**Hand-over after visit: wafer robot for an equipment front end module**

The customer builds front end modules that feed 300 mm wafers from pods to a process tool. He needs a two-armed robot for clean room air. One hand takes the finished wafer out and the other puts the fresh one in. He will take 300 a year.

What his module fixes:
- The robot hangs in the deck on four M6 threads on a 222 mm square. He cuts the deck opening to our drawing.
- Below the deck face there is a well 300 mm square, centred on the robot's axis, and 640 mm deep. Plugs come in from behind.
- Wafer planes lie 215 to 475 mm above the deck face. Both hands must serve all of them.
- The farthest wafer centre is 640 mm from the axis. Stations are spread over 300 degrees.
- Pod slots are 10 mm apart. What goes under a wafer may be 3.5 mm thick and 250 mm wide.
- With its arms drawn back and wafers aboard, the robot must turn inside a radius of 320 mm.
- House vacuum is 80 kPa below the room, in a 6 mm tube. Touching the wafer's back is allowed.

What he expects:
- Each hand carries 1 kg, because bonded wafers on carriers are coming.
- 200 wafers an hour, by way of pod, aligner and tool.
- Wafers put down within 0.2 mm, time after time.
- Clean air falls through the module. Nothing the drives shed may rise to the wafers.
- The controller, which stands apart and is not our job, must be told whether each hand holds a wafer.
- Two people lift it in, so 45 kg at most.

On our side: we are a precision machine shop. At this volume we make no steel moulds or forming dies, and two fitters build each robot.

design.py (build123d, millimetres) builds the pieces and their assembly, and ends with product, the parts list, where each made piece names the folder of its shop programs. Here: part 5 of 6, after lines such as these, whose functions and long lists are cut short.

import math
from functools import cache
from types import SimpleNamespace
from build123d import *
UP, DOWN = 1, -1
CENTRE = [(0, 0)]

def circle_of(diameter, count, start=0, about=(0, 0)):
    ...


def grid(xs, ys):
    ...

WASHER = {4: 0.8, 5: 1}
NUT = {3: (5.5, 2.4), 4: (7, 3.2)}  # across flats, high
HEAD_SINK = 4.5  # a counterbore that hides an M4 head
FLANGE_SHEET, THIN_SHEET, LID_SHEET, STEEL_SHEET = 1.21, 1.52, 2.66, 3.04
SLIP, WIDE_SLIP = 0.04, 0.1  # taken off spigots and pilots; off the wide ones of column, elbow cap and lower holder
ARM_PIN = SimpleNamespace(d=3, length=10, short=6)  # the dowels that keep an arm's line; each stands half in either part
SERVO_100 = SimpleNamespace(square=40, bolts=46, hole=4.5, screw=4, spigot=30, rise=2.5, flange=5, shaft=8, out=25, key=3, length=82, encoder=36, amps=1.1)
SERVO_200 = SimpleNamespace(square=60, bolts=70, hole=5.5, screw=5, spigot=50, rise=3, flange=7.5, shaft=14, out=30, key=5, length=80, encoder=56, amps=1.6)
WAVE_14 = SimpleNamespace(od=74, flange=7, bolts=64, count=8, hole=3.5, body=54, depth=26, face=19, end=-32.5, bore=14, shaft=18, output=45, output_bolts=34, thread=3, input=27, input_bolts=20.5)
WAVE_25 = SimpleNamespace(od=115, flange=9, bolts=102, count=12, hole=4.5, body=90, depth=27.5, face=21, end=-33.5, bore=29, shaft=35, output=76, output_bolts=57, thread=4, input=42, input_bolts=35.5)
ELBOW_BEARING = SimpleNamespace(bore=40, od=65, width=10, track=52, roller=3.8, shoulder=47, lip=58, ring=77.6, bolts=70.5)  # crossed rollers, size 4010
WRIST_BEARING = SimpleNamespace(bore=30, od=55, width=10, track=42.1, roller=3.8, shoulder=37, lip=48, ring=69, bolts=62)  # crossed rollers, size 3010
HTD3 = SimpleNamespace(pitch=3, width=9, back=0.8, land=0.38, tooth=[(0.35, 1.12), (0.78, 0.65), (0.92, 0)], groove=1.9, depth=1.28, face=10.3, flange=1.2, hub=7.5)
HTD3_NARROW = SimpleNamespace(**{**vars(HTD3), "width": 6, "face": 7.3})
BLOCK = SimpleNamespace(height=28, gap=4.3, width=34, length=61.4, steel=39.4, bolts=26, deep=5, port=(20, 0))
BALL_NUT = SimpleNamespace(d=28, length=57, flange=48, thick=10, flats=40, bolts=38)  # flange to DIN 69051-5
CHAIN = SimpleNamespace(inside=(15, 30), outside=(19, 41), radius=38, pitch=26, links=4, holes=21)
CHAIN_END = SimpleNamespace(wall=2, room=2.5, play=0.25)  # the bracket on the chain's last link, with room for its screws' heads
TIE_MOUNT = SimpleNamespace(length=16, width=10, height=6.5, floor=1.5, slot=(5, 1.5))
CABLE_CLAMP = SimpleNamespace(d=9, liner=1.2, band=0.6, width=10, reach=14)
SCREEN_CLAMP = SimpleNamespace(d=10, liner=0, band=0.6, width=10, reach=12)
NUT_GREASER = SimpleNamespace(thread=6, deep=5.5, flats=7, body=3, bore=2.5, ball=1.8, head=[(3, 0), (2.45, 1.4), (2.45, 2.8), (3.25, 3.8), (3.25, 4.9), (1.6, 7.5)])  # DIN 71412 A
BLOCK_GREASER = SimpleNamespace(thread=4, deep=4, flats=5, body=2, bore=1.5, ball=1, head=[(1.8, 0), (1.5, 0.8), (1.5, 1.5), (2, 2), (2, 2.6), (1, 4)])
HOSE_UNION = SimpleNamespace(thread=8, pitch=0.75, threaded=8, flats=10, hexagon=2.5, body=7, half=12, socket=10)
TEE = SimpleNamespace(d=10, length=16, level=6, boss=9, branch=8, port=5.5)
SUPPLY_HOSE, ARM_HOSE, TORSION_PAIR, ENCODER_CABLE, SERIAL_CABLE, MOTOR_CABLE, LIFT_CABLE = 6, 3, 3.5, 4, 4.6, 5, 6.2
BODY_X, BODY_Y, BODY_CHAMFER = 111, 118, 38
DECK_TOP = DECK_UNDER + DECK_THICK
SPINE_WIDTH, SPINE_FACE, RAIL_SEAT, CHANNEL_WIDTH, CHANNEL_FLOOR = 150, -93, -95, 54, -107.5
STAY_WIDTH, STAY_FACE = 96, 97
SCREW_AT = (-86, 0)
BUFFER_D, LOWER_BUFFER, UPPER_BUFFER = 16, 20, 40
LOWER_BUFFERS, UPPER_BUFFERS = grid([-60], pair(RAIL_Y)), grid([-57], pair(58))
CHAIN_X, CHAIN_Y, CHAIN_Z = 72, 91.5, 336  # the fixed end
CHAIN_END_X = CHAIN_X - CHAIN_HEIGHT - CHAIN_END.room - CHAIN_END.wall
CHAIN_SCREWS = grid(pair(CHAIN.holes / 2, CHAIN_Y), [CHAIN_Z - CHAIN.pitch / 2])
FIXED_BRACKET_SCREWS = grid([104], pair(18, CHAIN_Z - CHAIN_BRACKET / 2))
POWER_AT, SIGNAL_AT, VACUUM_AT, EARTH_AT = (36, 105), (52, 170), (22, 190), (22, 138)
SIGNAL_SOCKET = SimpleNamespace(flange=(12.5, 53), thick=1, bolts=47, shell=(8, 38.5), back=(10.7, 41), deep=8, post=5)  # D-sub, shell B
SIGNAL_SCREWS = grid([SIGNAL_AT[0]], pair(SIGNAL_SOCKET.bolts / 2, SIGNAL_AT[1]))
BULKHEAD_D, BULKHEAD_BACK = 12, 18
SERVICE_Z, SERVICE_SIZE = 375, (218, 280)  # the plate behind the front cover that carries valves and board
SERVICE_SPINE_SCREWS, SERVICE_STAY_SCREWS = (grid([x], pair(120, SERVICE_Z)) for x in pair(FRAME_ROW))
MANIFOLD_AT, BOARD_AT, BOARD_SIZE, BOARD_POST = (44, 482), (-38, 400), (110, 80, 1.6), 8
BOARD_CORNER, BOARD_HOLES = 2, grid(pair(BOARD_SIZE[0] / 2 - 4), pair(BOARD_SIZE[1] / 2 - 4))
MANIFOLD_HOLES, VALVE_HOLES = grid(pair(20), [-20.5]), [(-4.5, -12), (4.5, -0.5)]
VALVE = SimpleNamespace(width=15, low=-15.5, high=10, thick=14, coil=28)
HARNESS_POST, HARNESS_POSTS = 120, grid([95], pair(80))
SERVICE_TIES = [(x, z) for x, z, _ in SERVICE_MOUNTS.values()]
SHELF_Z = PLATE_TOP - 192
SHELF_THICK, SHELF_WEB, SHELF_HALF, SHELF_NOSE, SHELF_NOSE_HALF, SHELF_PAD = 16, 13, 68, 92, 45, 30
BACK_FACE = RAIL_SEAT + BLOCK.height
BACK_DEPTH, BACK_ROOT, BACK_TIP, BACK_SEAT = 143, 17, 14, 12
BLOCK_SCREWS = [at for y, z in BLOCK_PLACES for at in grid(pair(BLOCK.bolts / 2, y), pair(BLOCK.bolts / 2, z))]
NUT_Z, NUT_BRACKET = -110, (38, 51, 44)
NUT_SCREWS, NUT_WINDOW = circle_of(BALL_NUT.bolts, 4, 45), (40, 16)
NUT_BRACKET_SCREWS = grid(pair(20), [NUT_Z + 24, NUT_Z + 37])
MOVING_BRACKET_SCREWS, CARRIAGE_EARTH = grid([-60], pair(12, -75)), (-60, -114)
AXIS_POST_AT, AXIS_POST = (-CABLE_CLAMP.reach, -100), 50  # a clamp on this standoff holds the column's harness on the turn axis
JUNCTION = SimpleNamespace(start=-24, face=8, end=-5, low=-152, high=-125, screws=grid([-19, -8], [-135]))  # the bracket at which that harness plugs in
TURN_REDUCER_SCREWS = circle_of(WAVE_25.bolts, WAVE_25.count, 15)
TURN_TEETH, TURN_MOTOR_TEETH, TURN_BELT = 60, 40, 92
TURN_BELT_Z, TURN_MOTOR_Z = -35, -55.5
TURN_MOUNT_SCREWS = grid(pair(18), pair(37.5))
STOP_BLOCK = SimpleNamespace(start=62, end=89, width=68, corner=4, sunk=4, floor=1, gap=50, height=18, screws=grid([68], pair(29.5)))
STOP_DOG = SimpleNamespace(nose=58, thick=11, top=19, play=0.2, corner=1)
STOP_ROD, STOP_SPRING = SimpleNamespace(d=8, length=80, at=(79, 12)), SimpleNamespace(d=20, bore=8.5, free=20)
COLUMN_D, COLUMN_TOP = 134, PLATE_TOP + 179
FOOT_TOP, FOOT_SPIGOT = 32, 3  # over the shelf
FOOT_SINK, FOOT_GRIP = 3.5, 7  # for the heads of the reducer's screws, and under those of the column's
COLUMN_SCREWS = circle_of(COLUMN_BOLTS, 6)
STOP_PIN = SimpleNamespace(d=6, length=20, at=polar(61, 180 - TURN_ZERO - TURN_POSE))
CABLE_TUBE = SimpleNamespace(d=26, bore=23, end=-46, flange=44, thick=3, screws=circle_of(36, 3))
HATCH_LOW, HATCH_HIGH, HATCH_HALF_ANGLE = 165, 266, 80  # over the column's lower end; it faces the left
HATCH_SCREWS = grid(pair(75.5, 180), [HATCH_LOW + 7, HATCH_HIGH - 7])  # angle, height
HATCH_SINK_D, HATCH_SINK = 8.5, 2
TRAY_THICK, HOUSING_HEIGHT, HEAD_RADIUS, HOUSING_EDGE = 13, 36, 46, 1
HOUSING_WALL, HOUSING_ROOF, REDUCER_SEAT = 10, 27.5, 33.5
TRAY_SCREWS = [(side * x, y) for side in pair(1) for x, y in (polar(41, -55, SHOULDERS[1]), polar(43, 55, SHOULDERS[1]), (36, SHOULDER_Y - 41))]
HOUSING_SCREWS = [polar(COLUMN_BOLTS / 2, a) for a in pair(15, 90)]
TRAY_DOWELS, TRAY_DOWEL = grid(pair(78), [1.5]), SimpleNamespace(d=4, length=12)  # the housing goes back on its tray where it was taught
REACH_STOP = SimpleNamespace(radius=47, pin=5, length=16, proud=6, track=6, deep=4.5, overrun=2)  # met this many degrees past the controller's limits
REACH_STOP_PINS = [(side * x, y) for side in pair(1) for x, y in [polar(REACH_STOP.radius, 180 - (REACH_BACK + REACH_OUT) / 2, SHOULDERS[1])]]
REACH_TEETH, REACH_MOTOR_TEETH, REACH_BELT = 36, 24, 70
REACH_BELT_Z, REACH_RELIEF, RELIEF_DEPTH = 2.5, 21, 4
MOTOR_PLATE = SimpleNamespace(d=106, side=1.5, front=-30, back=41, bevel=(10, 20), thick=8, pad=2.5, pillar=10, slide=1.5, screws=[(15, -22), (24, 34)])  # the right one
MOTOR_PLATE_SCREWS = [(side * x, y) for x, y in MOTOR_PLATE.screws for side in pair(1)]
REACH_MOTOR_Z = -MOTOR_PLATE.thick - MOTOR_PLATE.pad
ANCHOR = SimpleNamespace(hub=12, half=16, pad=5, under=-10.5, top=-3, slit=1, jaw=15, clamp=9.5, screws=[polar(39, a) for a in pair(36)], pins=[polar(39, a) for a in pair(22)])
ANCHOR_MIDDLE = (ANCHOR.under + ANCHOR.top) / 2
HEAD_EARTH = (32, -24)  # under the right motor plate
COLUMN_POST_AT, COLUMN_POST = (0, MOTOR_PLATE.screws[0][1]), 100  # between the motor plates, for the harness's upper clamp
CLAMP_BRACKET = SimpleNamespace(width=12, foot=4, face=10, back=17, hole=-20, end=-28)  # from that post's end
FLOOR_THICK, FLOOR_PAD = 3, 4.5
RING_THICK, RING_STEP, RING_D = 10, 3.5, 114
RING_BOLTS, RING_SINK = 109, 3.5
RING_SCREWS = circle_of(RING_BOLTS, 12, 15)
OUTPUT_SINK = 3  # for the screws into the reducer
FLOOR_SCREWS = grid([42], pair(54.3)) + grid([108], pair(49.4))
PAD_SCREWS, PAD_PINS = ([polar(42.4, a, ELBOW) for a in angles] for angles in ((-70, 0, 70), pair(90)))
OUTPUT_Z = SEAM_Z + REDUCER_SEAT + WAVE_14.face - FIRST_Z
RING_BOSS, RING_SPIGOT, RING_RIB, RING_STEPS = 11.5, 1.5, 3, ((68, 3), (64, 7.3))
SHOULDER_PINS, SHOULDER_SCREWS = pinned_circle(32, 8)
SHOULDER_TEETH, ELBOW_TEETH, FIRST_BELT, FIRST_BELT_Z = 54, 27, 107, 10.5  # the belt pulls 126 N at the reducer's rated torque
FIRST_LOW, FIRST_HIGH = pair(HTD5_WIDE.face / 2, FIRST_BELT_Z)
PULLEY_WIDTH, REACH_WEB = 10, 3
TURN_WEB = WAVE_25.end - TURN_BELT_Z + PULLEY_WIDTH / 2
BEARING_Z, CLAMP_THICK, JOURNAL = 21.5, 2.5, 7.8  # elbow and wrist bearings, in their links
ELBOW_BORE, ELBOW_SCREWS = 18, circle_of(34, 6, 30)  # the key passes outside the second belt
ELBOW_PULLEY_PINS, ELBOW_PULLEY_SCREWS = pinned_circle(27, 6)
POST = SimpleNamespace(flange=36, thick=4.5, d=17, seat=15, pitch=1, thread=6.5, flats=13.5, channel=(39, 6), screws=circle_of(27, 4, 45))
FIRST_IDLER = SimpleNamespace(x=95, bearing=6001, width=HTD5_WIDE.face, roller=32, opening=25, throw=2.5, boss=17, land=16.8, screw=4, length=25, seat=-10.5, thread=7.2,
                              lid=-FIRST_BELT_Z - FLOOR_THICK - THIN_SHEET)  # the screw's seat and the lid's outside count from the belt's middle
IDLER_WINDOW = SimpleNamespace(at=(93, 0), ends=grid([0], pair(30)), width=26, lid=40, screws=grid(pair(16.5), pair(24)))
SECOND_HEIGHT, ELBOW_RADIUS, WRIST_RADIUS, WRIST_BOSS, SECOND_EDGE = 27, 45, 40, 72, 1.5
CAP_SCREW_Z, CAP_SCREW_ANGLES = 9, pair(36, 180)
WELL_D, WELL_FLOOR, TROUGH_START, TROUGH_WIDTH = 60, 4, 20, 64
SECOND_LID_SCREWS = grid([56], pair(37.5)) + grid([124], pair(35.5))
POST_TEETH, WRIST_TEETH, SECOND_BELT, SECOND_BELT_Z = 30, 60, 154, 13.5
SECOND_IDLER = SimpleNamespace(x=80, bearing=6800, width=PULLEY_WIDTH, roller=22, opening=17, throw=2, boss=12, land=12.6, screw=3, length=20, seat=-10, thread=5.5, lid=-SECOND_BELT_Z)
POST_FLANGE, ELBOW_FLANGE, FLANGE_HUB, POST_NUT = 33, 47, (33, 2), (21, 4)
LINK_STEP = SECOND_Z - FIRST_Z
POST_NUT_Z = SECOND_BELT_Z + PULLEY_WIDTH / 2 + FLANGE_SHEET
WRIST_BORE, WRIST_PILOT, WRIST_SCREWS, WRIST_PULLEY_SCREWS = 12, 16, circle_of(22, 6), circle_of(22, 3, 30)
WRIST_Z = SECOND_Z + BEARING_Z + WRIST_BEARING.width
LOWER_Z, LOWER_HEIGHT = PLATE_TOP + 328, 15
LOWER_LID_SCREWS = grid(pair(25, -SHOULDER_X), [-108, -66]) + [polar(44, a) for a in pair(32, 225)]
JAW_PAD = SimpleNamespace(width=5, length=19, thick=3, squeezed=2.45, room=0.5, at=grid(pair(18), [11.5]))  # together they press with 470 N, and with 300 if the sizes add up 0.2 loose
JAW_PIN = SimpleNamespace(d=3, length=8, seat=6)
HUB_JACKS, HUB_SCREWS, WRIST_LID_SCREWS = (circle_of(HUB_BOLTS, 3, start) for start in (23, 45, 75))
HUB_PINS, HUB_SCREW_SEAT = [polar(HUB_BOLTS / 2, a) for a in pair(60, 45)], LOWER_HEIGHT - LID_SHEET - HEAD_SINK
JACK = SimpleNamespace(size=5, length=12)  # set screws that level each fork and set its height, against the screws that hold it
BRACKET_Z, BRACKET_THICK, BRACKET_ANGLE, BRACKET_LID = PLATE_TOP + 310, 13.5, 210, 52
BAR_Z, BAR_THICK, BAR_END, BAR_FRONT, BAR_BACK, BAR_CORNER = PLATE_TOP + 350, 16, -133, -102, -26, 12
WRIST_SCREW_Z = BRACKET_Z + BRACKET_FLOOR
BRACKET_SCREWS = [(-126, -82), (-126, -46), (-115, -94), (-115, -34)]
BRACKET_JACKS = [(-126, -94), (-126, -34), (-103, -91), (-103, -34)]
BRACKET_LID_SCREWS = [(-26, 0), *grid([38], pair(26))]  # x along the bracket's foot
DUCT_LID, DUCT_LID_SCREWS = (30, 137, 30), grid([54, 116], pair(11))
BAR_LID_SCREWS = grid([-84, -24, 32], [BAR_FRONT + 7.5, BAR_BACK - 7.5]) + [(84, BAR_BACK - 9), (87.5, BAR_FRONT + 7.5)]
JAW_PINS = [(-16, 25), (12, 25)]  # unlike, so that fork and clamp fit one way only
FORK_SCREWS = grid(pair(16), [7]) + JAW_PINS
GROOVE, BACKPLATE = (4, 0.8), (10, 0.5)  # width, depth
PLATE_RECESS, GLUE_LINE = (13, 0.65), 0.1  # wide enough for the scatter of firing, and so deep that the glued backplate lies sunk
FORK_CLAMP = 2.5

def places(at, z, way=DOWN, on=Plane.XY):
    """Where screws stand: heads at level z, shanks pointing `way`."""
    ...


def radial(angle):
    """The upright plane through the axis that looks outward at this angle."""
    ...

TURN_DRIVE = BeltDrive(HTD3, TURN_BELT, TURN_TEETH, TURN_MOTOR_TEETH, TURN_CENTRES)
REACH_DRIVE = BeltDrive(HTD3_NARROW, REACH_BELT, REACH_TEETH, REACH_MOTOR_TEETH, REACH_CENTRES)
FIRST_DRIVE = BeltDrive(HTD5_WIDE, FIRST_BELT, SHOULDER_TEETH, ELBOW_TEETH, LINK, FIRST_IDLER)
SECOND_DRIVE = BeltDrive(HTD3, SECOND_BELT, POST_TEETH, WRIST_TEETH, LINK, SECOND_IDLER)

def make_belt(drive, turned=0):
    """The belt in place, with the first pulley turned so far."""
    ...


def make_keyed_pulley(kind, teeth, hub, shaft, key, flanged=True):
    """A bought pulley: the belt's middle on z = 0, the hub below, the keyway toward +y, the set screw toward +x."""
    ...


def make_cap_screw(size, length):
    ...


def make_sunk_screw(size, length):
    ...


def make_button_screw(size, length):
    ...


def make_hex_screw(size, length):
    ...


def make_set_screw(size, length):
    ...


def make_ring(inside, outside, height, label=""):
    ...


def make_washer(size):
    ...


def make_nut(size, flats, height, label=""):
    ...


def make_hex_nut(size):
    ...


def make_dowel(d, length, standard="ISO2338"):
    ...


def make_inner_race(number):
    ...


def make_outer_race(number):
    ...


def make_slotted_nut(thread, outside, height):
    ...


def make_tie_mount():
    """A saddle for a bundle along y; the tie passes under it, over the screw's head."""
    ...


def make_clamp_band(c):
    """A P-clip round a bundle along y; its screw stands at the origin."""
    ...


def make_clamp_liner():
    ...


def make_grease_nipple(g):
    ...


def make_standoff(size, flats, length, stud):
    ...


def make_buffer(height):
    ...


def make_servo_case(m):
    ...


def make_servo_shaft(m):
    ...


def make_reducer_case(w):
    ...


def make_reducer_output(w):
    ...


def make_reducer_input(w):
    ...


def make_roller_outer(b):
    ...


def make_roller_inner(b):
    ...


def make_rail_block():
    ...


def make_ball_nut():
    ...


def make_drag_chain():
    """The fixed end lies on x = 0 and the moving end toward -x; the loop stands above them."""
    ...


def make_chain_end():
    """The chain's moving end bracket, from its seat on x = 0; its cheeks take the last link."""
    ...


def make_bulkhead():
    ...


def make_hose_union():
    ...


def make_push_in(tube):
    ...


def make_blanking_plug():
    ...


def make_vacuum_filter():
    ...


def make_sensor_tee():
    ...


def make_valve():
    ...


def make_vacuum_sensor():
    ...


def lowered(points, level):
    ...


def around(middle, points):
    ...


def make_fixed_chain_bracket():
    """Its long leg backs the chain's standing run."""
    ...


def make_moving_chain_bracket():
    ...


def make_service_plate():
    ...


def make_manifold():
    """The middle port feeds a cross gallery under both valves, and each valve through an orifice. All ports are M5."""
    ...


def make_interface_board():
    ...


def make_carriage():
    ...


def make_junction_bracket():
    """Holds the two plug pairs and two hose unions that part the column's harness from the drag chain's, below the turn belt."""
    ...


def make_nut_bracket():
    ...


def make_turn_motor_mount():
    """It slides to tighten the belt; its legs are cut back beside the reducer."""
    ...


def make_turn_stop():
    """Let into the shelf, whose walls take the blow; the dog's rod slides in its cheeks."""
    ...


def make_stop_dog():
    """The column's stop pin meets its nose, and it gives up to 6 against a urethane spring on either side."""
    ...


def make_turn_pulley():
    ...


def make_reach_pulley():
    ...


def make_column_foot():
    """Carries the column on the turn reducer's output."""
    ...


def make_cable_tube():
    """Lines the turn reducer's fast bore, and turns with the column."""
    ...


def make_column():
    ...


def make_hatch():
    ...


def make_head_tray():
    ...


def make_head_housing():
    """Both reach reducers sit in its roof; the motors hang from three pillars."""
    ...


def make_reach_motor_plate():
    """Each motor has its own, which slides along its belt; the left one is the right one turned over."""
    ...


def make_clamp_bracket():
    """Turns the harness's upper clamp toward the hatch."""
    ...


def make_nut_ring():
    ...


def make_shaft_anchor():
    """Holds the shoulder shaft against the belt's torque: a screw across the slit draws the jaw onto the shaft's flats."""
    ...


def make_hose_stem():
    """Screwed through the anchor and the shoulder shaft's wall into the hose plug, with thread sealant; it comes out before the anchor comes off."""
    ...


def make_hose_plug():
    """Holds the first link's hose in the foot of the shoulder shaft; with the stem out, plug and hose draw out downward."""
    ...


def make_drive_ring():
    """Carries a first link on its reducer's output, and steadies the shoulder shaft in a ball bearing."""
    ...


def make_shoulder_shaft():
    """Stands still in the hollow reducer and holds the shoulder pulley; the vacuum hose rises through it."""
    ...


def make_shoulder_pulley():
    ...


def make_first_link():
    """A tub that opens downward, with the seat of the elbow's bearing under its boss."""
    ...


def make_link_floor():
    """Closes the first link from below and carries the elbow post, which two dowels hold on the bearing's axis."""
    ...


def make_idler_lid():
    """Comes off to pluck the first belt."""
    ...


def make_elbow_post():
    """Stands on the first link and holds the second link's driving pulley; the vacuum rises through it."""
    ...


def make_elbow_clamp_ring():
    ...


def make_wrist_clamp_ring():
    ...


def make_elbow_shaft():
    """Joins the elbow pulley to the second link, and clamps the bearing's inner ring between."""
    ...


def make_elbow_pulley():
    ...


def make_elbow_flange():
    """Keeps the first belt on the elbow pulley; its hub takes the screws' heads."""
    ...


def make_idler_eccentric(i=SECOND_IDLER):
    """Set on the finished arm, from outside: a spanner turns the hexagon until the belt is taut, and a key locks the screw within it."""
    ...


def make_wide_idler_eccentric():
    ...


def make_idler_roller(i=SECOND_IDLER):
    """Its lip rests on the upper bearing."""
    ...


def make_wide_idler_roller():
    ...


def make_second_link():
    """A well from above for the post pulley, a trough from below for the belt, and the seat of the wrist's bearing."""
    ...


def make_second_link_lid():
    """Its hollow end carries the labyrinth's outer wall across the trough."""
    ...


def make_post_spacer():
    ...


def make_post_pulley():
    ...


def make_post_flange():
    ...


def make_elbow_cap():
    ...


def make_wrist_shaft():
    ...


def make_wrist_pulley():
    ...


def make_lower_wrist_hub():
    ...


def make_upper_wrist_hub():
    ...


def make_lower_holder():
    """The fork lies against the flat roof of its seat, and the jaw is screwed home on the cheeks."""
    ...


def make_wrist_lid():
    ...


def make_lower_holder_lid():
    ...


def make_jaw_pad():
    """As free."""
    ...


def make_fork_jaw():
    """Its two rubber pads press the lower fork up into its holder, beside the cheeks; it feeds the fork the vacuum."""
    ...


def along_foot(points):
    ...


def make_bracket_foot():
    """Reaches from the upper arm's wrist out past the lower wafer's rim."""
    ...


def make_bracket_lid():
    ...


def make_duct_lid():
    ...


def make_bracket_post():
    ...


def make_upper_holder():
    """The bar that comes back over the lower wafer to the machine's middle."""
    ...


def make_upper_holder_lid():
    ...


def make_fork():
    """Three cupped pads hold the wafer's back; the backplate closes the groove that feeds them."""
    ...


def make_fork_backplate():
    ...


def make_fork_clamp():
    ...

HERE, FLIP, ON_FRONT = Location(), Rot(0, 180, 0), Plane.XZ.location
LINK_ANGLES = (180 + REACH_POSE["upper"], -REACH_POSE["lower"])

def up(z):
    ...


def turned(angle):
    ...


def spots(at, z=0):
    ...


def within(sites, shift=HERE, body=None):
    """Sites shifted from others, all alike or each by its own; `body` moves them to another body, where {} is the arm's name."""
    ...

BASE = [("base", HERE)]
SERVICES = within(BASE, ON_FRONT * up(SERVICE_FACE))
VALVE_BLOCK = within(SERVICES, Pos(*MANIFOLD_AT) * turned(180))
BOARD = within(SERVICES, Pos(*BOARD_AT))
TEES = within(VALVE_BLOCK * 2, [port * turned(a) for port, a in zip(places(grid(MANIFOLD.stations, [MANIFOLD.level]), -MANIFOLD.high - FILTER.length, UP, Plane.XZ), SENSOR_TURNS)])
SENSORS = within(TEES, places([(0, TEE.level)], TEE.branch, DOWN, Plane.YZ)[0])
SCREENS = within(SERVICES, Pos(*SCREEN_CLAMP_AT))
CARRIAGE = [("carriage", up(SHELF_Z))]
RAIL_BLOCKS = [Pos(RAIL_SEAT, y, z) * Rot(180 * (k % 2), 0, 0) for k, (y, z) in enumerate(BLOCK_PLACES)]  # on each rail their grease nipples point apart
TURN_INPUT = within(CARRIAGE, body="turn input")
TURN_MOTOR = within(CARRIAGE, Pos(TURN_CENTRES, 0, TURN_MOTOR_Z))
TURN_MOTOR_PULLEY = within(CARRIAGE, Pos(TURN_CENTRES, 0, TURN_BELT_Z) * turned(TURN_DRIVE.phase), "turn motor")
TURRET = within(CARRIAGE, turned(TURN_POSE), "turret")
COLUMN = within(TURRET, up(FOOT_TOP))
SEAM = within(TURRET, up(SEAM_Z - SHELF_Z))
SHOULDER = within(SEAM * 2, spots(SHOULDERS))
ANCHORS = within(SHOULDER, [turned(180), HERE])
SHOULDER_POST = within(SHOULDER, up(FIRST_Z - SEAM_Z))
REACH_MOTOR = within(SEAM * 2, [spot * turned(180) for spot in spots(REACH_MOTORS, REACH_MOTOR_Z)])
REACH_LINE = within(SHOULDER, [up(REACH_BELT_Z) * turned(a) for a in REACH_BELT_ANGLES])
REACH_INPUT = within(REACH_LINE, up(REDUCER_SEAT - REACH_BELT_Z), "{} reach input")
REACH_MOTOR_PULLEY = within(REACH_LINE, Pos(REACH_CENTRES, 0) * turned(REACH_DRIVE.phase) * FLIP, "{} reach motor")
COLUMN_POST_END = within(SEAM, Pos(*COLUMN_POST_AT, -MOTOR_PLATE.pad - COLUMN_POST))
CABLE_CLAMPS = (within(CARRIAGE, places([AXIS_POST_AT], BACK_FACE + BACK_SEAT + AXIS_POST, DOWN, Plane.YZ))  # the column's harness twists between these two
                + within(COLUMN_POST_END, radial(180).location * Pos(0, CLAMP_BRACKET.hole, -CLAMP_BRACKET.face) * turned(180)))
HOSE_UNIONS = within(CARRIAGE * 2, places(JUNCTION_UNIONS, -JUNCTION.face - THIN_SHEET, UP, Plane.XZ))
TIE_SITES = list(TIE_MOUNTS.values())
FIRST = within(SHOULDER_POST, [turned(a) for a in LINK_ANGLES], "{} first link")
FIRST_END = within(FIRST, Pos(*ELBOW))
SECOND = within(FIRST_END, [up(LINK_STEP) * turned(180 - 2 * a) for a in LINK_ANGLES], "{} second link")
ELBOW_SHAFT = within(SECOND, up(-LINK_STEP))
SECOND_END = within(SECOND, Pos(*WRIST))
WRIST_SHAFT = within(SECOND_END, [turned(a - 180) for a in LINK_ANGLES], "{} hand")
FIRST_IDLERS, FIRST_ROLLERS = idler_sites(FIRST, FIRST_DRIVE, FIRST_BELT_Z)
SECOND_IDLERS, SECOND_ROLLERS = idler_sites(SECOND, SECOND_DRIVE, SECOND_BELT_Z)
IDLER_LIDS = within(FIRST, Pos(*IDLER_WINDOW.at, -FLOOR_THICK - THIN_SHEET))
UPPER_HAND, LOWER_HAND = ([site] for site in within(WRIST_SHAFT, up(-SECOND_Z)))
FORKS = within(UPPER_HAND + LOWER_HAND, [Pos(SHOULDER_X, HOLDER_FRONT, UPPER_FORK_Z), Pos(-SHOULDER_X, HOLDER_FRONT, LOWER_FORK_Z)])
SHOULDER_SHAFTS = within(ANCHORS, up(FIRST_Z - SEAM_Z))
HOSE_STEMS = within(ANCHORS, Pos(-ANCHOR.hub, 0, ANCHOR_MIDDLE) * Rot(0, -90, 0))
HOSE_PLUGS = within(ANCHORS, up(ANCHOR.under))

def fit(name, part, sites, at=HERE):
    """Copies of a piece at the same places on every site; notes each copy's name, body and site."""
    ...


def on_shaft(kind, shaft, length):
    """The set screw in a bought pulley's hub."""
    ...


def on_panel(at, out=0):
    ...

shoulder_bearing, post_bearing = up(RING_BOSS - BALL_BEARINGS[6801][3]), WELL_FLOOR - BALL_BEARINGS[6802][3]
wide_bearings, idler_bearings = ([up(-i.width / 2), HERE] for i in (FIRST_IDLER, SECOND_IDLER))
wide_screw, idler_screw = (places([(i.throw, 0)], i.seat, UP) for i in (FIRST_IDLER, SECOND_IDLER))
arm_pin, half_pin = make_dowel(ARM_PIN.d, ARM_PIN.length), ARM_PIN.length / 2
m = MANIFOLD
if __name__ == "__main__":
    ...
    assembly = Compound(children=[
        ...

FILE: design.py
        *fit("Jack post", make_standoff(3, 5, SIGNAL_SOCKET.post, 6), BASE, on_panel(SIGNAL_SCREWS, SIGNAL_SOCKET.thick)),  # Jack post
        *fit("Vacuum bulkhead", make_bulkhead(), BASE, on_panel([VACUUM_AT])),  # Vacuum bulkhead
        *fit("Bulkhead nut", make_nut(BULKHEAD_D, 14, 4), BASE, on_panel([VACUUM_AT], -STEEL_SHEET - 4)),  # Bulkhead nut
        *fit("Earth washer", make_washer(4), BASE, places([EARTH_AT], STEEL_SHEET - BODY_Y, DOWN, Plane.XZ) + on_panel([EARTH_AT], NUT[4][1])),  # Earth washer
        *fit("Earth screw", make_button_screw(4, 16), BASE, places([EARTH_AT], STEEL_SHEET + WASHER[4] - BODY_Y, DOWN, Plane.XZ)),  # Earth screw
        *fit("Earth nut", make_hex_nut(4), BASE, on_panel([EARTH_AT]) + on_panel([EARTH_AT], NUT[4][1] + WASHER[4])),  # Earth nut
        *fit("Fixed chain bracket", make_fixed_chain_bracket(), BASE, up(CHAIN_Z)),  # Fixed chain bracket
        *fit("Fixed bracket screw", make_cap_screw(4, 10), BASE, places(FIXED_BRACKET_SCREWS, -STAY_WIDTH / 2 - STEEL_SHEET, UP, Plane.XZ)),  # Fixed bracket screw
        *fit("Drag chain", make_drag_chain(), BASE, Pos(CHAIN_X, CHAIN_Y, CHAIN_Z)),  # Drag chain
        *fit("Chain screw", make_button_screw(4, 10), BASE, places(CHAIN_SCREWS, CHAIN_X - (CHAIN.outside[0] - CHAIN.inside[0]) / 2, UP, Plane.YZ)),  # Chain screw
        *fit("Chain nut", make_hex_nut(4), BASE, places(CHAIN_SCREWS, CHAIN_X + STEEL_SHEET, DOWN, Plane.YZ)),  # Chain nut
        *fit("Service plate", make_service_plate(), SERVICES, Pos(0, SERVICE_Z, -LID_SHEET)),  # Service plate
        *fit("Service standoff", make_standoff(4, 7, (SPINE_WIDTH - STAY_WIDTH) / 2, 8), BASE, places(SERVICE_STAY_SCREWS, STAY_WIDTH / 2, DOWN, Plane.XZ)),  # Service standoff
        *fit("Service plate screw", make_button_screw(4, 10), SERVICES, spots(SERVICE_SPINE_SCREWS + SERVICE_STAY_SCREWS)),  # Service plate screw
        *fit("Manifold", make_manifold(), VALVE_BLOCK),  # Manifold
        *fit("Manifold screw", make_cap_screw(4, 25), VALVE_BLOCK, spots(MANIFOLD_HOLES, m.thick)),  # Manifold screw
        *fit("Manifold nut", make_hex_nut(4), VALVE_BLOCK, places(MANIFOLD_HOLES, -LID_SHEET, UP)),  # Manifold nut
        *fit("Vacuum valve", make_valve(), VALVE_BLOCK, spots(grid(m.stations, [0]), m.thick)),  # Vacuum valve
        *fit("Valve screw", make_cap_screw(2.5, 20), VALVE_BLOCK, spots([at for x in m.stations for at in around((x, 0), VALVE_HOLES)], m.thick + VALVE.thick)),  # Valve screw
        *fit("Vacuum sensor", make_vacuum_sensor(), SENSORS),  # Vacuum sensor
        *fit("Gallery plug", make_blanking_plug(), VALVE_BLOCK, places([(m.supply, m.level)], m.width / 2, DOWN, Plane.YZ)),  # Gallery plug
        *fit("Supply fitting", make_push_in(SUPPLY_HOSE), VALVE_BLOCK, places([(0, m.level)], -m.high, UP, Plane.XZ)),  # Supply fitting
        *fit("Vacuum filter", make_vacuum_filter(), VALVE_BLOCK, places(grid(m.stations, [m.level]), -m.high, UP, Plane.XZ)),  # Vacuum filter
        *fit("Sensor tee", make_sensor_tee(), TEES),  # Sensor tee
        *fit("Outlet fitting", make_push_in(ARM_HOSE), TEES, up(TEE.length)),  # Outlet fitting
        *fit("Interface board", make_interface_board(), BOARD, up(BOARD_POST)),  # Interface board
        *fit("Board standoff", make_standoff(3, 5.5, BOARD_POST, 6), BOARD, spots(BOARD_HOLES)),  # Board standoff
        *fit("Board nut", make_hex_nut(3), BOARD, places(BOARD_HOLES, -LID_SHEET, UP)),  # Board nut
        *fit("Board screw", make_button_screw(3, 6), BOARD, spots(BOARD_HOLES, BOARD_POST + BOARD_SIZE[2])),  # Board screw
        *fit("Harness post", make_standoff(6, 10, HARNESS_POST, 8), BASE, spots(HARNESS_POSTS, DECK_TOP)),  # Harness post
        *fit("Axis post", make_standoff(4, 7, AXIS_POST, 8), CARRIAGE, places([AXIS_POST_AT], BACK_FACE + BACK_SEAT, DOWN, Plane.YZ)),  # Axis post
        *fit("Column post", make_standoff(6, 10, COLUMN_POST, 10), SEAM, places([COLUMN_POST_AT], -MOTOR_PLATE.pad, UP)),  # Column post
        *fit("Clamp bracket", make_clamp_bracket(), COLUMN_POST_END),  # Clamp bracket
        *fit("Clamp bracket screw", make_cap_screw(6, 12), COLUMN_POST_END, places(CENTRE, -CLAMP_BRACKET.foot, UP)),  # Clamp bracket screw
        *fit("Cable clamp band", make_clamp_band(CABLE_CLAMP), CABLE_CLAMPS),  # Cable clamp band
        *fit("Cable clamp liner", make_clamp_liner(), CABLE_CLAMPS),  # Cable clamp liner
        *fit("Cable clamp screw", make_hex_screw(4, 8), CABLE_CLAMPS, up(2 * CABLE_CLAMP.band)),  # Cable clamp screw
        *fit("Tie mount", make_tie_mount(), TIE_SITES),  # Tie mount
        *fit("Tie mount screw", make_button_screw(4, 8), TIE_SITES, up(TIE_MOUNT.floor)),  # Tie mount screw
        *fit("Tie mount nut", make_hex_nut(4), SERVICES, places(SERVICE_TIES, -LID_SHEET, UP)),  # Tie mount nut
        *fit("Screen clamp", make_clamp_band(SCREEN_CLAMP), SCREENS),  # Screen clamp
        *fit("Screen clamp screw", make_button_screw(4, 8), SCREENS, up(2 * SCREEN_CLAMP.band)),  # Screen clamp screw
        *fit("Screen clamp nut", make_hex_nut(4), SCREENS, places(CENTRE, -LID_SHEET, UP)),  # Screen clamp nut
        *fit("Carriage", make_carriage(), CARRIAGE),  # Carriage
        *fit("Rail block", make_rail_block(), CARRIAGE, RAIL_BLOCKS),  # Rail block
        *fit("Block grease nipple", make_grease_nipple(BLOCK_GREASER), CARRIAGE, [block * Pos(*BLOCK.port, BLOCK.length / 2) for block in RAIL_BLOCKS]),  # Block grease nipple
        *fit("Rail block screw", make_cap_screw(4, 16), CARRIAGE, places(BLOCK_SCREWS, BACK_FACE + BACK_SEAT, DOWN, Plane.YZ)),  # Rail block screw
        *fit("Nut bracket", make_nut_bracket(), CARRIAGE, Pos(*SCREW_AT, NUT_Z)),  # Nut bracket
        *fit("Nut bracket screw", make_cap_screw(5, 20), CARRIAGE, places(NUT_BRACKET_SCREWS, BACK_FACE + BACK_SEAT, DOWN, Plane.YZ)),  # Nut bracket screw
        *fit("Ball nut", make_ball_nut(), CARRIAGE, Pos(*SCREW_AT, NUT_Z)),  # Ball nut
        *fit("Nut grease nipple", make_grease_nipple(NUT_GREASER), CARRIAGE, places([(0, NUT_Z - BALL_NUT.thick / 2)], SCREW_AT[0] + BALL_NUT.flats / 2, DOWN, Plane.YZ)),  # Nut grease nipple
        *fit("Ball nut screw", make_cap_screw(5, 20), CARRIAGE, places(around(SCREW_AT, NUT_SCREWS), NUT_Z - BALL_NUT.thick, UP)),  # Ball nut screw
        *fit("Upper buffer", make_buffer(UPPER_BUFFER), CARRIAGE, spots(UPPER_BUFFERS)),  # Upper buffer
        *fit("Moving chain bracket", make_moving_chain_bracket(), CARRIAGE, up(CHAIN_Z - SHELF_Z)),  # Moving chain bracket
        *fit("Moving bracket screw", make_cap_screw(4, 10), CARRIAGE, places(MOVING_BRACKET_SCREWS, -SHELF_HALF - STEEL_SHEET, UP, Plane.XZ)),  # Moving bracket screw
        *fit("Chain end", make_chain_end(), CARRIAGE, Pos(CHAIN_END_X, CHAIN_Y, CHAIN_Z - SHELF_Z)),  # Chain end
        *fit("Chain end screw", make_button_screw(4, 10), CARRIAGE, places(lowered(CHAIN_SCREWS, SHELF_Z), CHAIN_END_X + CHAIN_END.wall, DOWN, Plane.YZ)),  # Chain end screw
        *fit("Chain end nut", make_hex_nut(4), CARRIAGE, places(lowered(CHAIN_SCREWS, SHELF_Z), CHAIN_END_X - STEEL_SHEET, UP, Plane.YZ)),  # Chain end nut
        *fit("Carriage earth washer", make_washer(4), CARRIAGE, places([CARRIAGE_EARTH], -SHELF_HALF, UP, Plane.XZ)),  # Carriage earth washer
        *fit("Carriage earth screw", make_button_screw(4, 8), CARRIAGE, places([CARRIAGE_EARTH], -SHELF_HALF - WASHER[4], UP, Plane.XZ)),  # Carriage earth screw
        *fit("Junction bracket", make_junction_bracket(), CARRIAGE),  # Junction bracket
        *fit("Junction screw", make_cap_screw(4, 10), CARRIAGE, places(JUNCTION.screws, BACK_FACE + BACK_SEAT + THIN_SHEET, DOWN, Plane.YZ)),  # Junction screw
        *fit("Hose union", make_hose_union(), HOSE_UNIONS),  # Hose union
        *fit("Hose union nut", make_nut(HOSE_UNION.thread, HOSE_UNION.flats, HOSE_UNION.hexagon), HOSE_UNIONS, up(-THIN_SHEET - HOSE_UNION.hexagon)),  # Hose union nut
        *fit("Turn stop", make_turn_stop(), CARRIAGE),  # Turn stop
        *fit("Turn stop screw", make_cap_screw(5, 30), CARRIAGE, spots(STOP_BLOCK.screws, STOP_BLOCK.height)),  # Turn stop screw
        *fit("Stop dog", make_stop_dog(), CARRIAGE),  # Stop dog
        *fit("Stop rod", make_dowel(STOP_ROD.d, STOP_ROD.length, "ISO8734"), CARRIAGE, places([STOP_ROD.at], -STOP_ROD.length / 2, DOWN, Plane.XZ)),  # Stop rod
        *fit("Stop spring", make_ring(STOP_SPRING.bore, STOP_SPRING.d, (STOP_BLOCK.gap - STOP_DOG.thick) / 2), CARRIAGE, [places([STOP_ROD.at], y, DOWN, Plane.XZ)[0] for y in (-STOP_BLOCK.gap / 2, STOP_DOG.thick / 2)]),  # Stop spring
        *fit("Turn reducer case", make_reducer_case(WAVE_25), CARRIAGE, turned(15)),  # Turn reducer case
        *fit("Turn reducer output", make_reducer_output(WAVE_25), TURRET),  # Turn reducer output
        *fit("Turn reducer input", make_reducer_input(WAVE_25), TURN_INPUT),  # Turn reducer input
        *fit("Turn reducer screw", make_cap_screw(4, 16), CARRIAGE, spots(TURN_REDUCER_SCREWS, WAVE_25.flange)),  # Turn reducer screw
        *fit("Turn pulley", make_turn_pulley(), TURN_INPUT, up(WAVE_25.end)),  # Turn pulley
        *fit("Turn pulley screw", make_sunk_screw(3, 10), TURN_INPUT, places(circle_of(WAVE_25.input_bolts, 6), WAVE_25.end - TURN_WEB, UP)),  # Turn pulley screw
        *fit("Turn motor mount", make_turn_motor_mount(), TURN_MOTOR),  # Turn motor mount
        *fit("Turn mount washer", make_washer(5), TURN_MOTOR, places(TURN_MOUNT_SCREWS, 0, UP)),  # Turn mount washer
        *fit("Turn mount screw", make_cap_screw(5, 50), TURN_MOTOR, places(TURN_MOUNT_SCREWS, -WASHER[5], UP)),  # Turn mount screw
        *fit("Turn motor case", make_servo_case(SERVO_200), TURN_MOTOR),  # Turn motor case
        *fit("Turn motor shaft", make_servo_shaft(SERVO_200), TURN_MOTOR_PULLEY, up(TURN_MOTOR_Z - TURN_BELT_Z)),  # Turn motor shaft
        *fit("Turn motor screw", make_cap_screw(5, 16), TURN_MOTOR, places(circle_of(SERVO_200.bolts, 4, 45), -SERVO_200.flange, UP)),  # Turn motor screw
        *fit("Turn motor pulley", make_keyed_pulley(HTD3, TURN_MOTOR_TEETH, 28, SERVO_200.shaft, SERVO_200.key), TURN_MOTOR_PULLEY),  # Turn motor pulley
        *fit("Turn motor set screw", make_set_screw(4, 6), TURN_MOTOR_PULLEY, on_shaft(HTD3, SERVO_200.shaft, 6)),  # Turn motor set screw
        *fit("Turn belt", make_belt(TURN_DRIVE), CARRIAGE, up(TURN_BELT_Z)),  # Turn belt
        *fit("Column foot", make_column_foot(), TURRET),  # Column foot
        *fit("Turn output screw", make_cap_screw(4, 16), COLUMN, spots(circle_of(WAVE_25.output_bolts, WAVE_25.count), FOOT_SPIGOT - FOOT_SINK)),  # Turn output screw
        *fit("Stop pin", make_dowel(STOP_PIN.d, STOP_PIN.length, "ISO8734"), COLUMN, Pos(*STOP_PIN.at, -STOP_PIN.length)),  # Stop pin
        *fit("Cable tube", make_cable_tube(), COLUMN, up(FOOT_SPIGOT)),  # Cable tube
        *fit("Cable tube screw", make_button_screw(3, 8), COLUMN, spots(CABLE_TUBE.screws, FOOT_SPIGOT + CABLE_TUBE.thick)),  # Cable tube screw
        *fit("Column", make_column(), COLUMN),  # Column
        *fit("Column foot screw", make_cap_screw(4, 16), COLUMN, places(COLUMN_SCREWS, -FOOT_GRIP, UP)),  # Column foot screw
        *fit("Hatch", make_hatch(), COLUMN, up(HATCH_LOW)),  # Hatch
        *fit("Hatch screw", make_button_screw(3, 8), COLUMN, [radial(angle).location * Pos(0, z, COLUMN_D / 2 - HATCH_SINK) for angle, z in HATCH_SCREWS]),  # Hatch screw
        *fit("Head tray", make_head_tray(), SEAM),  # Head tray
        *fit("Column top screw", make_cap_screw(4, 16), SEAM, spots(COLUMN_SCREWS, -HEAD_SINK)),  # Column top screw
        *fit("Tray dowel", make_dowel(TRAY_DOWEL.d, TRAY_DOWEL.length), SEAM, spots(TRAY_DOWELS, -TRAY_DOWEL.length / 2)),  # Tray dowel
        *fit("Head housing", make_head_housing(), SEAM),  # Head housing
        *fit("Reach stop pin", make_dowel(REACH_STOP.pin, REACH_STOP.length, "ISO8734"), SEAM, spots(REACH_STOP_PINS, HOUSING_HEIGHT + REACH_STOP.proud - REACH_STOP.length)),  # Reach stop pin
        *fit("Tray screw", make_cap_screw(4, 16), SEAM, places(TRAY_SCREWS, HEAD_SINK - TRAY_THICK, UP)),  # Tray screw
        *fit("Housing screw", make_cap_screw(4, 40), SEAM, spots(HOUSING_SCREWS, HOUSING_HEIGHT - HEAD_SINK)),  # Housing screw
        *fit("Reach motor plate", make_reach_motor_plate(), within(SEAM * 2, [up(-MOTOR_PLATE.pad) * FLIP, up(REACH_MOTOR_Z)])),  # Reach motor plate
        *fit("Reach plate washer", make_washer(4), SEAM, places(MOTOR_PLATE_SCREWS, REACH_MOTOR_Z, UP)),  # Reach plate washer
        *fit("Reach plate screw", make_cap_screw(4, 16), SEAM, places(MOTOR_PLATE_SCREWS, REACH_MOTOR_Z - WASHER[4], UP)),  # Reach plate screw
        *fit("Head earth washer", make_washer(4), SEAM, places([HEAD_EARTH], REACH_MOTOR_Z, UP)),  # Head earth washer
        *fit("Head earth screw", make_button_screw(4, 8), SEAM, places([HEAD_EARTH], REACH_MOTOR_Z - WASHER[4], UP)),  # Head earth screw
        *fit("Reach motor case", make_servo_case(SERVO_100), REACH_MOTOR),  # Reach motor case
        *fit("Reach motor shaft", make_servo_shaft(SERVO_100), REACH_MOTOR_PULLEY, FLIP * up(REACH_MOTOR_Z - REACH_BELT_Z)),  # Reach motor shaft
        *fit("Reach motor screw", make_cap_screw(4, 12), REACH_MOTOR, places(circle_of(SERVO_100.bolts, 4, 45), -SERVO_100.flange, UP)),  # Reach motor screw
        *fit("Reach motor pulley", make_keyed_pulley(HTD3_NARROW, REACH_MOTOR_TEETH, 18, SERVO_100.shaft, SERVO_100.key), REACH_MOTOR_PULLEY),  # Reach motor pulley
        *fit("Reach motor set screw", make_set_screw(4, 5), REACH_MOTOR_PULLEY, on_shaft(HTD3_NARROW, SERVO_100.shaft, 5)),  # Reach motor set screw
        *fit("Reach belt", make_belt(REACH_DRIVE), REACH_LINE),  # Reach belt
        *fit("Reach reducer case", make_reducer_case(WAVE_14), SHOULDER, up(REDUCER_SEAT)),  # Reach reducer case
        *fit("Reach reducer output", make_reducer_output(WAVE_14), FIRST, up(OUTPUT_Z - WAVE_14.face)),  # Reach reducer output
        *fit("Reach reducer input", make_reducer_input(WAVE_14), REACH_INPUT),  # Reach reducer input
        *fit("Nut ring", make_nut_ring(), SHOULDER, up(REDUCER_SEAT + WAVE_14.flange)),  # Nut ring
        *fit("Reach reducer screw", make_cap_screw(3, 16), SHOULDER, places(circle_of(WAVE_14.bolts, WAVE_14.count), HOUSING_ROOF, UP)),  # Reach reducer screw
        *fit("Reach pulley", make_reach_pulley(), REACH_INPUT, up(WAVE_14.end)),  # Reach pulley
        *fit("Reach pulley screw", make_sunk_screw(3, 6), REACH_INPUT, places(circle_of(WAVE_14.input_bolts, 6), WAVE_14.end - REACH_WEB, UP)),  # Reach pulley screw
        *fit("Shaft anchor", make_shaft_anchor(), ANCHORS),  # Shaft anchor
        *fit("Anchor screw", make_cap_screw(4, 16), ANCHORS, places(ANCHOR.screws, ANCHOR.under + HEAD_SINK, UP)),  # Anchor screw
        *fit("Anchor dowel", arm_pin, ANCHORS, spots(ANCHOR.pins, -half_pin)),  # Anchor dowel
        *fit("Anchor clamp screw", make_cap_screw(4, 25), ANCHORS, places([(ANCHOR.clamp, ANCHOR_MIDDLE)], ANCHOR.half, DOWN, Plane.XZ)),  # Anchor clamp screw
        *fit("Hose stem", make_hose_stem(), HOSE_STEMS),  # Hose stem
        *fit("Hose plug", make_hose_plug(), HOSE_PLUGS),  # Hose plug
        *fit("Shoulder shaft", make_shoulder_shaft(), SHOULDER_SHAFTS),  # Shoulder shaft
        *fit("Shoulder bearing inner", make_inner_race(6801), SHOULDER_POST, shoulder_bearing),  # Shoulder bearing inner
        *fit("Shoulder bearing outer", make_outer_race(6801), FIRST, shoulder_bearing),  # Shoulder bearing outer
        *fit("Shoulder pulley", make_shoulder_pulley(), SHOULDER_POST),  # Shoulder pulley
        *fit("Shoulder pulley screw", make_cap_screw(3, 6), SHOULDER_POST, spots(SHOULDER_SCREWS, FIRST_HIGH)),  # Shoulder pulley screw
        *fit("Shoulder dowel", make_dowel(ARM_PIN.d, ARM_PIN.short), SHOULDER_POST, spots(SHOULDER_PINS, FIRST_HIGH - ARM_PIN.short)),  # Shoulder dowel
        *fit("Drive ring", make_drive_ring(), FIRST),  # Drive ring
        *fit("Reach output screw", make_cap_screw(3, 8), FIRST, spots(circle_of(WAVE_14.output_bolts, WAVE_14.count), RING_BOSS - OUTPUT_SINK)),  # Reach output screw
        *fit("First link", make_first_link(), FIRST),  # First link
        *fit("Ring screw", make_cap_screw(3, 12), FIRST, places(RING_SCREWS, RING_SINK - RING_THICK, UP)),  # Ring screw
        *fit("Link floor", make_link_floor(), FIRST),  # Link floor

        *fit("Link floor screw", make_sunk_screw(2.5, 8), FIRST, places(FLOOR_SCREWS, -FLOOR_THICK, UP)),  # Link floor screw
        *fit("Pad screw", make_sunk_screw(2.5, 12), FIRST, places(PAD_SCREWS, -FLOOR_THICK - FLOOR_PAD, UP)),  # Pad screw
        *fit("Floor dowel", arm_pin, FIRST, spots(PAD_PINS, -half_pin)),  # Floor dowel
        *fit("Idler lid", make_idler_lid(), IDLER_LIDS),  # Idler lid
        *fit("Idler lid screw", make_button_screw(3, 5), IDLER_LIDS, places(IDLER_WINDOW.screws, 0, UP)),  # Idler lid screw
        *fit("Upper first belt", make_belt(FIRST_DRIVE, -LINK_ANGLES[0]), FIRST[:1], up(FIRST_BELT_Z)),  # Upper first belt
        *fit("Lower first belt", make_belt(FIRST_DRIVE, -LINK_ANGLES[1]), FIRST[1:], up(FIRST_BELT_Z)),  # Lower first belt
        *fit("Wide idler eccentric", make_wide_idler_eccentric(), FIRST_IDLERS),  # Wide idler eccentric
        *fit("Wide idler screw", make_cap_screw(FIRST_IDLER.screw, FIRST_IDLER.length), FIRST_IDLERS, wide_screw),  # Wide idler screw
        *fit("Wide idler bearing inner", make_inner_race(FIRST_IDLER.bearing), FIRST_IDLERS, wide_bearings),  # Wide idler bearing inner
        *fit("Wide idler bearing outer", make_outer_race(FIRST_IDLER.bearing), FIRST_ROLLERS, wide_bearings),  # Wide idler bearing outer
        *fit("Wide idler roller", make_wide_idler_roller(), FIRST_ROLLERS),  # Wide idler roller
        *fit("Idler eccentric", make_idler_eccentric(), SECOND_IDLERS),  # Idler eccentric
        *fit("Idler screw", make_cap_screw(SECOND_IDLER.screw, SECOND_IDLER.length), SECOND_IDLERS, idler_screw),  # Idler screw
        *fit("Idler bearing inner", make_inner_race(SECOND_IDLER.bearing), SECOND_IDLERS, idler_bearings),  # Idler bearing inner
        *fit("Idler bearing outer", make_outer_race(SECOND_IDLER.bearing), SECOND_ROLLERS, idler_bearings),  # Idler bearing outer
        *fit("Idler roller", make_idler_roller(), SECOND_ROLLERS),  # Idler roller
        *fit("Elbow bearing outer", make_roller_outer(ELBOW_BEARING), FIRST_END, up(BEARING_Z)),  # Elbow bearing outer
        *fit("Elbow bearing inner", make_roller_inner(ELBOW_BEARING), ELBOW_SHAFT, up(BEARING_Z)),  # Elbow bearing inner
        *fit("Elbow clamp ring", make_elbow_clamp_ring(), FIRST_END, up(BEARING_Z)),  # Elbow clamp ring
        *fit("Elbow clamp screw", make_sunk_screw(3, 8), FIRST_END, places(circle_of(ELBOW_BEARING.bolts, 6), BEARING_Z - CLAMP_THICK, UP)),  # Elbow clamp screw
        *fit("Elbow post", make_elbow_post(), FIRST_END),  # Elbow post
        *fit("Post screw", make_sunk_screw(3, 8), FIRST_END, places(POST.screws, -FLOOR_THICK - FLOOR_PAD, UP)),  # Post screw
        *fit("Post bearing inner", make_inner_race(6802), FIRST_END, up(LINK_STEP + post_bearing)),  # Post bearing inner
        *fit("Post bearing outer", make_outer_race(6802), SECOND, up(post_bearing)),  # Post bearing outer
        *fit("Post spacer", make_post_spacer(), FIRST_END, up(LINK_STEP)),  # Post spacer
        *fit("Post pulley", make_post_pulley(), FIRST_END, up(LINK_STEP + SECOND_BELT_Z)),  # Post pulley
        *fit("Post flange", make_post_flange(), FIRST_END, up(LINK_STEP + POST_NUT_Z - FLANGE_SHEET)),  # Post flange
        *fit("Post nut", make_slotted_nut(POST.seat, *POST_NUT), FIRST_END, up(LINK_STEP + POST_NUT_Z)),  # Post nut
        *fit("Elbow shaft", make_elbow_shaft(), ELBOW_SHAFT),  # Elbow shaft
        *fit("Elbow pulley", make_elbow_pulley(), ELBOW_SHAFT, up(FIRST_LOW)),  # Elbow pulley
        *fit("Elbow flange", make_elbow_flange(), ELBOW_SHAFT, up(FIRST_LOW)),  # Elbow flange
        *fit("Elbow pulley screw", make_sunk_screw(3, 25), ELBOW_SHAFT, places(ELBOW_PULLEY_SCREWS, FIRST_LOW - FLANGE_SHEET, UP)),  # Elbow pulley screw
        *fit("Elbow dowel", arm_pin, ELBOW_SHAFT, spots(ELBOW_PULLEY_PINS, FIRST_HIGH - half_pin)),  # Elbow dowel
        *fit("Second link", make_second_link(), SECOND),  # Second link
        *fit("Elbow screw", make_cap_screw(3, 14), SECOND, spots(ELBOW_SCREWS, WELL_FLOOR)),  # Elbow screw
        *fit("Second link lid", make_second_link_lid(), SECOND),  # Second link lid
        *fit("Second lid screw", make_button_screw(3, 6), SECOND, places(SECOND_LID_SCREWS, 0, UP)),  # Second lid screw
        *fit("Elbow cap", make_elbow_cap(), SECOND, up(SECOND_HEIGHT)),  # Elbow cap
        *fit("Cap set screw", make_set_screw(3, 12), SECOND, [radial(angle).location * Pos(0, CAP_SCREW_Z, (WELL_D - WIDE_SLIP) / 2 + 12) for angle in CAP_SCREW_ANGLES]),  # Cap set screw
        *fit("Upper second belt", make_belt(SECOND_DRIVE, 2 * LINK_ANGLES[0] - 180), SECOND[:1], up(SECOND_BELT_Z)),  # Upper second belt
        *fit("Lower second belt", make_belt(SECOND_DRIVE, 2 * LINK_ANGLES[1] - 180), SECOND[1:], up(SECOND_BELT_Z)),  # Lower second belt
        *fit("Wrist bearing outer", make_roller_outer(WRIST_BEARING), SECOND_END, up(BEARING_Z)),  # Wrist bearing outer
        *fit("Wrist bearing inner", make_roller_inner(WRIST_BEARING), WRIST_SHAFT, up(BEARING_Z)),  # Wrist bearing inner
        *fit("Wrist clamp ring", make_wrist_clamp_ring(), SECOND_END, up(BEARING_Z)),  # Wrist clamp ring
        *fit("Wrist clamp screw", make_sunk_screw(3, 8), SECOND_END, places(circle_of(WRIST_BEARING.bolts, 6), BEARING_Z - CLAMP_THICK, UP)),  # Wrist clamp screw
        *fit("Wrist shaft", make_wrist_shaft(), WRIST_SHAFT),  # Wrist shaft
        *fit("Wrist pulley", make_wrist_pulley(), WRIST_SHAFT, up(SECOND_BELT_Z)),  # Wrist pulley
        *fit("Wrist pulley screw", make_cap_screw(3, 10), WRIST_SHAFT, places(WRIST_PULLEY_SCREWS, SECOND_BELT_Z, UP)),  # Wrist pulley screw
        *fit("Lower wrist hub", make_lower_wrist_hub(), LOWER_HAND, up(WRIST_Z)),  # Lower wrist hub
        *fit("Lower holder", make_lower_holder(), LOWER_HAND, up(LOWER_Z)),  # Lower holder
        *fit("Lower wrist screw", make_cap_screw(3, 16), LOWER_HAND, spots(WRIST_SCREWS, WRIST_SCREW_Z)),  # Lower wrist screw
        *fit("Hub dowel", arm_pin, LOWER_HAND, spots(HUB_PINS, LOWER_Z - half_pin)),  # Hub dowel
        *fit("Holder screw", make_cap_screw(4, 16), LOWER_HAND, spots(HUB_SCREWS, LOWER_Z + HUB_SCREW_SEAT)),  # Holder screw
        *fit("Lower jack screw", make_set_screw(JACK.size, JACK.length), LOWER_HAND, spots(HUB_JACKS, LOWER_Z + JACK.length)),  # Lower jack screw
        *fit("Wrist lid", make_wrist_lid(), LOWER_HAND, up(LOWER_Z + LOWER_HEIGHT)),  # Wrist lid
        *fit("Wrist lid screw", make_sunk_screw(2.5, 8), LOWER_HAND, spots(WRIST_LID_SCREWS, LOWER_Z + LOWER_HEIGHT)),  # Wrist lid screw
        *fit("Lower holder lid", make_lower_holder_lid(), LOWER_HAND, up(LOWER_Z)),  # Lower holder lid
        *fit("Lower lid screw", make_sunk_screw(2.5, 8), LOWER_HAND, places(LOWER_LID_SCREWS, LOWER_Z, UP)),  # Lower lid screw
        *fit("Upper wrist hub", make_upper_wrist_hub(), UPPER_HAND, up(WRIST_Z)),  # Upper wrist hub
        *fit("Bracket foot", make_bracket_foot(), UPPER_HAND, up(BRACKET_Z)),  # Bracket foot
        *fit("Upper wrist screw", make_cap_screw(3, 16), UPPER_HAND, spots(WRIST_SCREWS, WRIST_SCREW_Z)),  # Upper wrist screw
        *fit("Bracket lid", make_bracket_lid(), UPPER_HAND, up(BRACKET_Z + BRACKET_THICK) * turned(BRACKET_ANGLE)),  # Bracket lid
        *fit("Bracket lid screw", make_sunk_screw(2.5, 8), UPPER_HAND, spots(along_foot(BRACKET_LID_SCREWS), BRACKET_Z + BRACKET_THICK + LID_SHEET)),  # Bracket lid screw
        *fit("Duct lid", make_duct_lid(), UPPER_HAND, up(BRACKET_Z) * turned(BRACKET_ANGLE)),  # Duct lid
        *fit("Duct lid screw", make_button_screw(3, 6), UPPER_HAND, places(along_foot(DUCT_LID_SCREWS), BRACKET_Z, UP)),  # Duct lid screw
        *fit("Bracket post", make_bracket_post(), UPPER_HAND, up(BRACKET_Z + BRACKET_THICK)),  # Bracket post
        *fit("Bracket screw", make_cap_screw(4, 45), UPPER_HAND, places(BRACKET_SCREWS, BRACKET_Z + HEAD_SINK, UP)),  # Bracket screw
        *fit("Upper jack screw", make_set_screw(JACK.size, JACK.length), UPPER_HAND, places(BRACKET_JACKS, BRACKET_Z + BRACKET_THICK - JACK.length, UP)),  # Upper jack screw
        *fit("Upper holder", make_upper_holder(), UPPER_HAND, up(BAR_Z)),  # Upper holder
        *fit("Upper holder lid", make_upper_holder_lid(), UPPER_HAND, up(BAR_Z)),  # Upper holder lid
        *fit("Upper lid screw", make_sunk_screw(2.5, 8), UPPER_HAND, places(BAR_LID_SCREWS, BAR_Z, UP)),  # Upper lid screw
        *fit("Fork", make_fork(), FORKS),  # Fork
        *fit("Fork backplate", make_fork_backplate(), FORKS, up(PLATE_RECESS[1] - GLUE_LINE - BACKPLATE[1])),  # Fork backplate
        *fit("Fork clamp", make_fork_clamp(), FORKS[:1]),  # Fork clamp
        *fit("Fork clamp screw", make_sunk_screw(3, 10), FORKS[:1], places(FORK_SCREWS, -FORK_CLAMP, UP)),  # Fork clamp screw
        *fit("Fork jaw", make_fork_jaw(), FORKS[1:]),  # Fork jaw
        *fit("Jaw pin", make_dowel(JAW_PIN.d, JAW_PIN.length), FORKS[1:], spots(JAW_PINS, -JAW_PIN.seat)),  # Jaw pin
        *fit("Jaw pad", make_jaw_pad(), FORKS[1:], spots(JAW_PAD.at, -JAW_PAD.squeezed)),  # Jaw pad
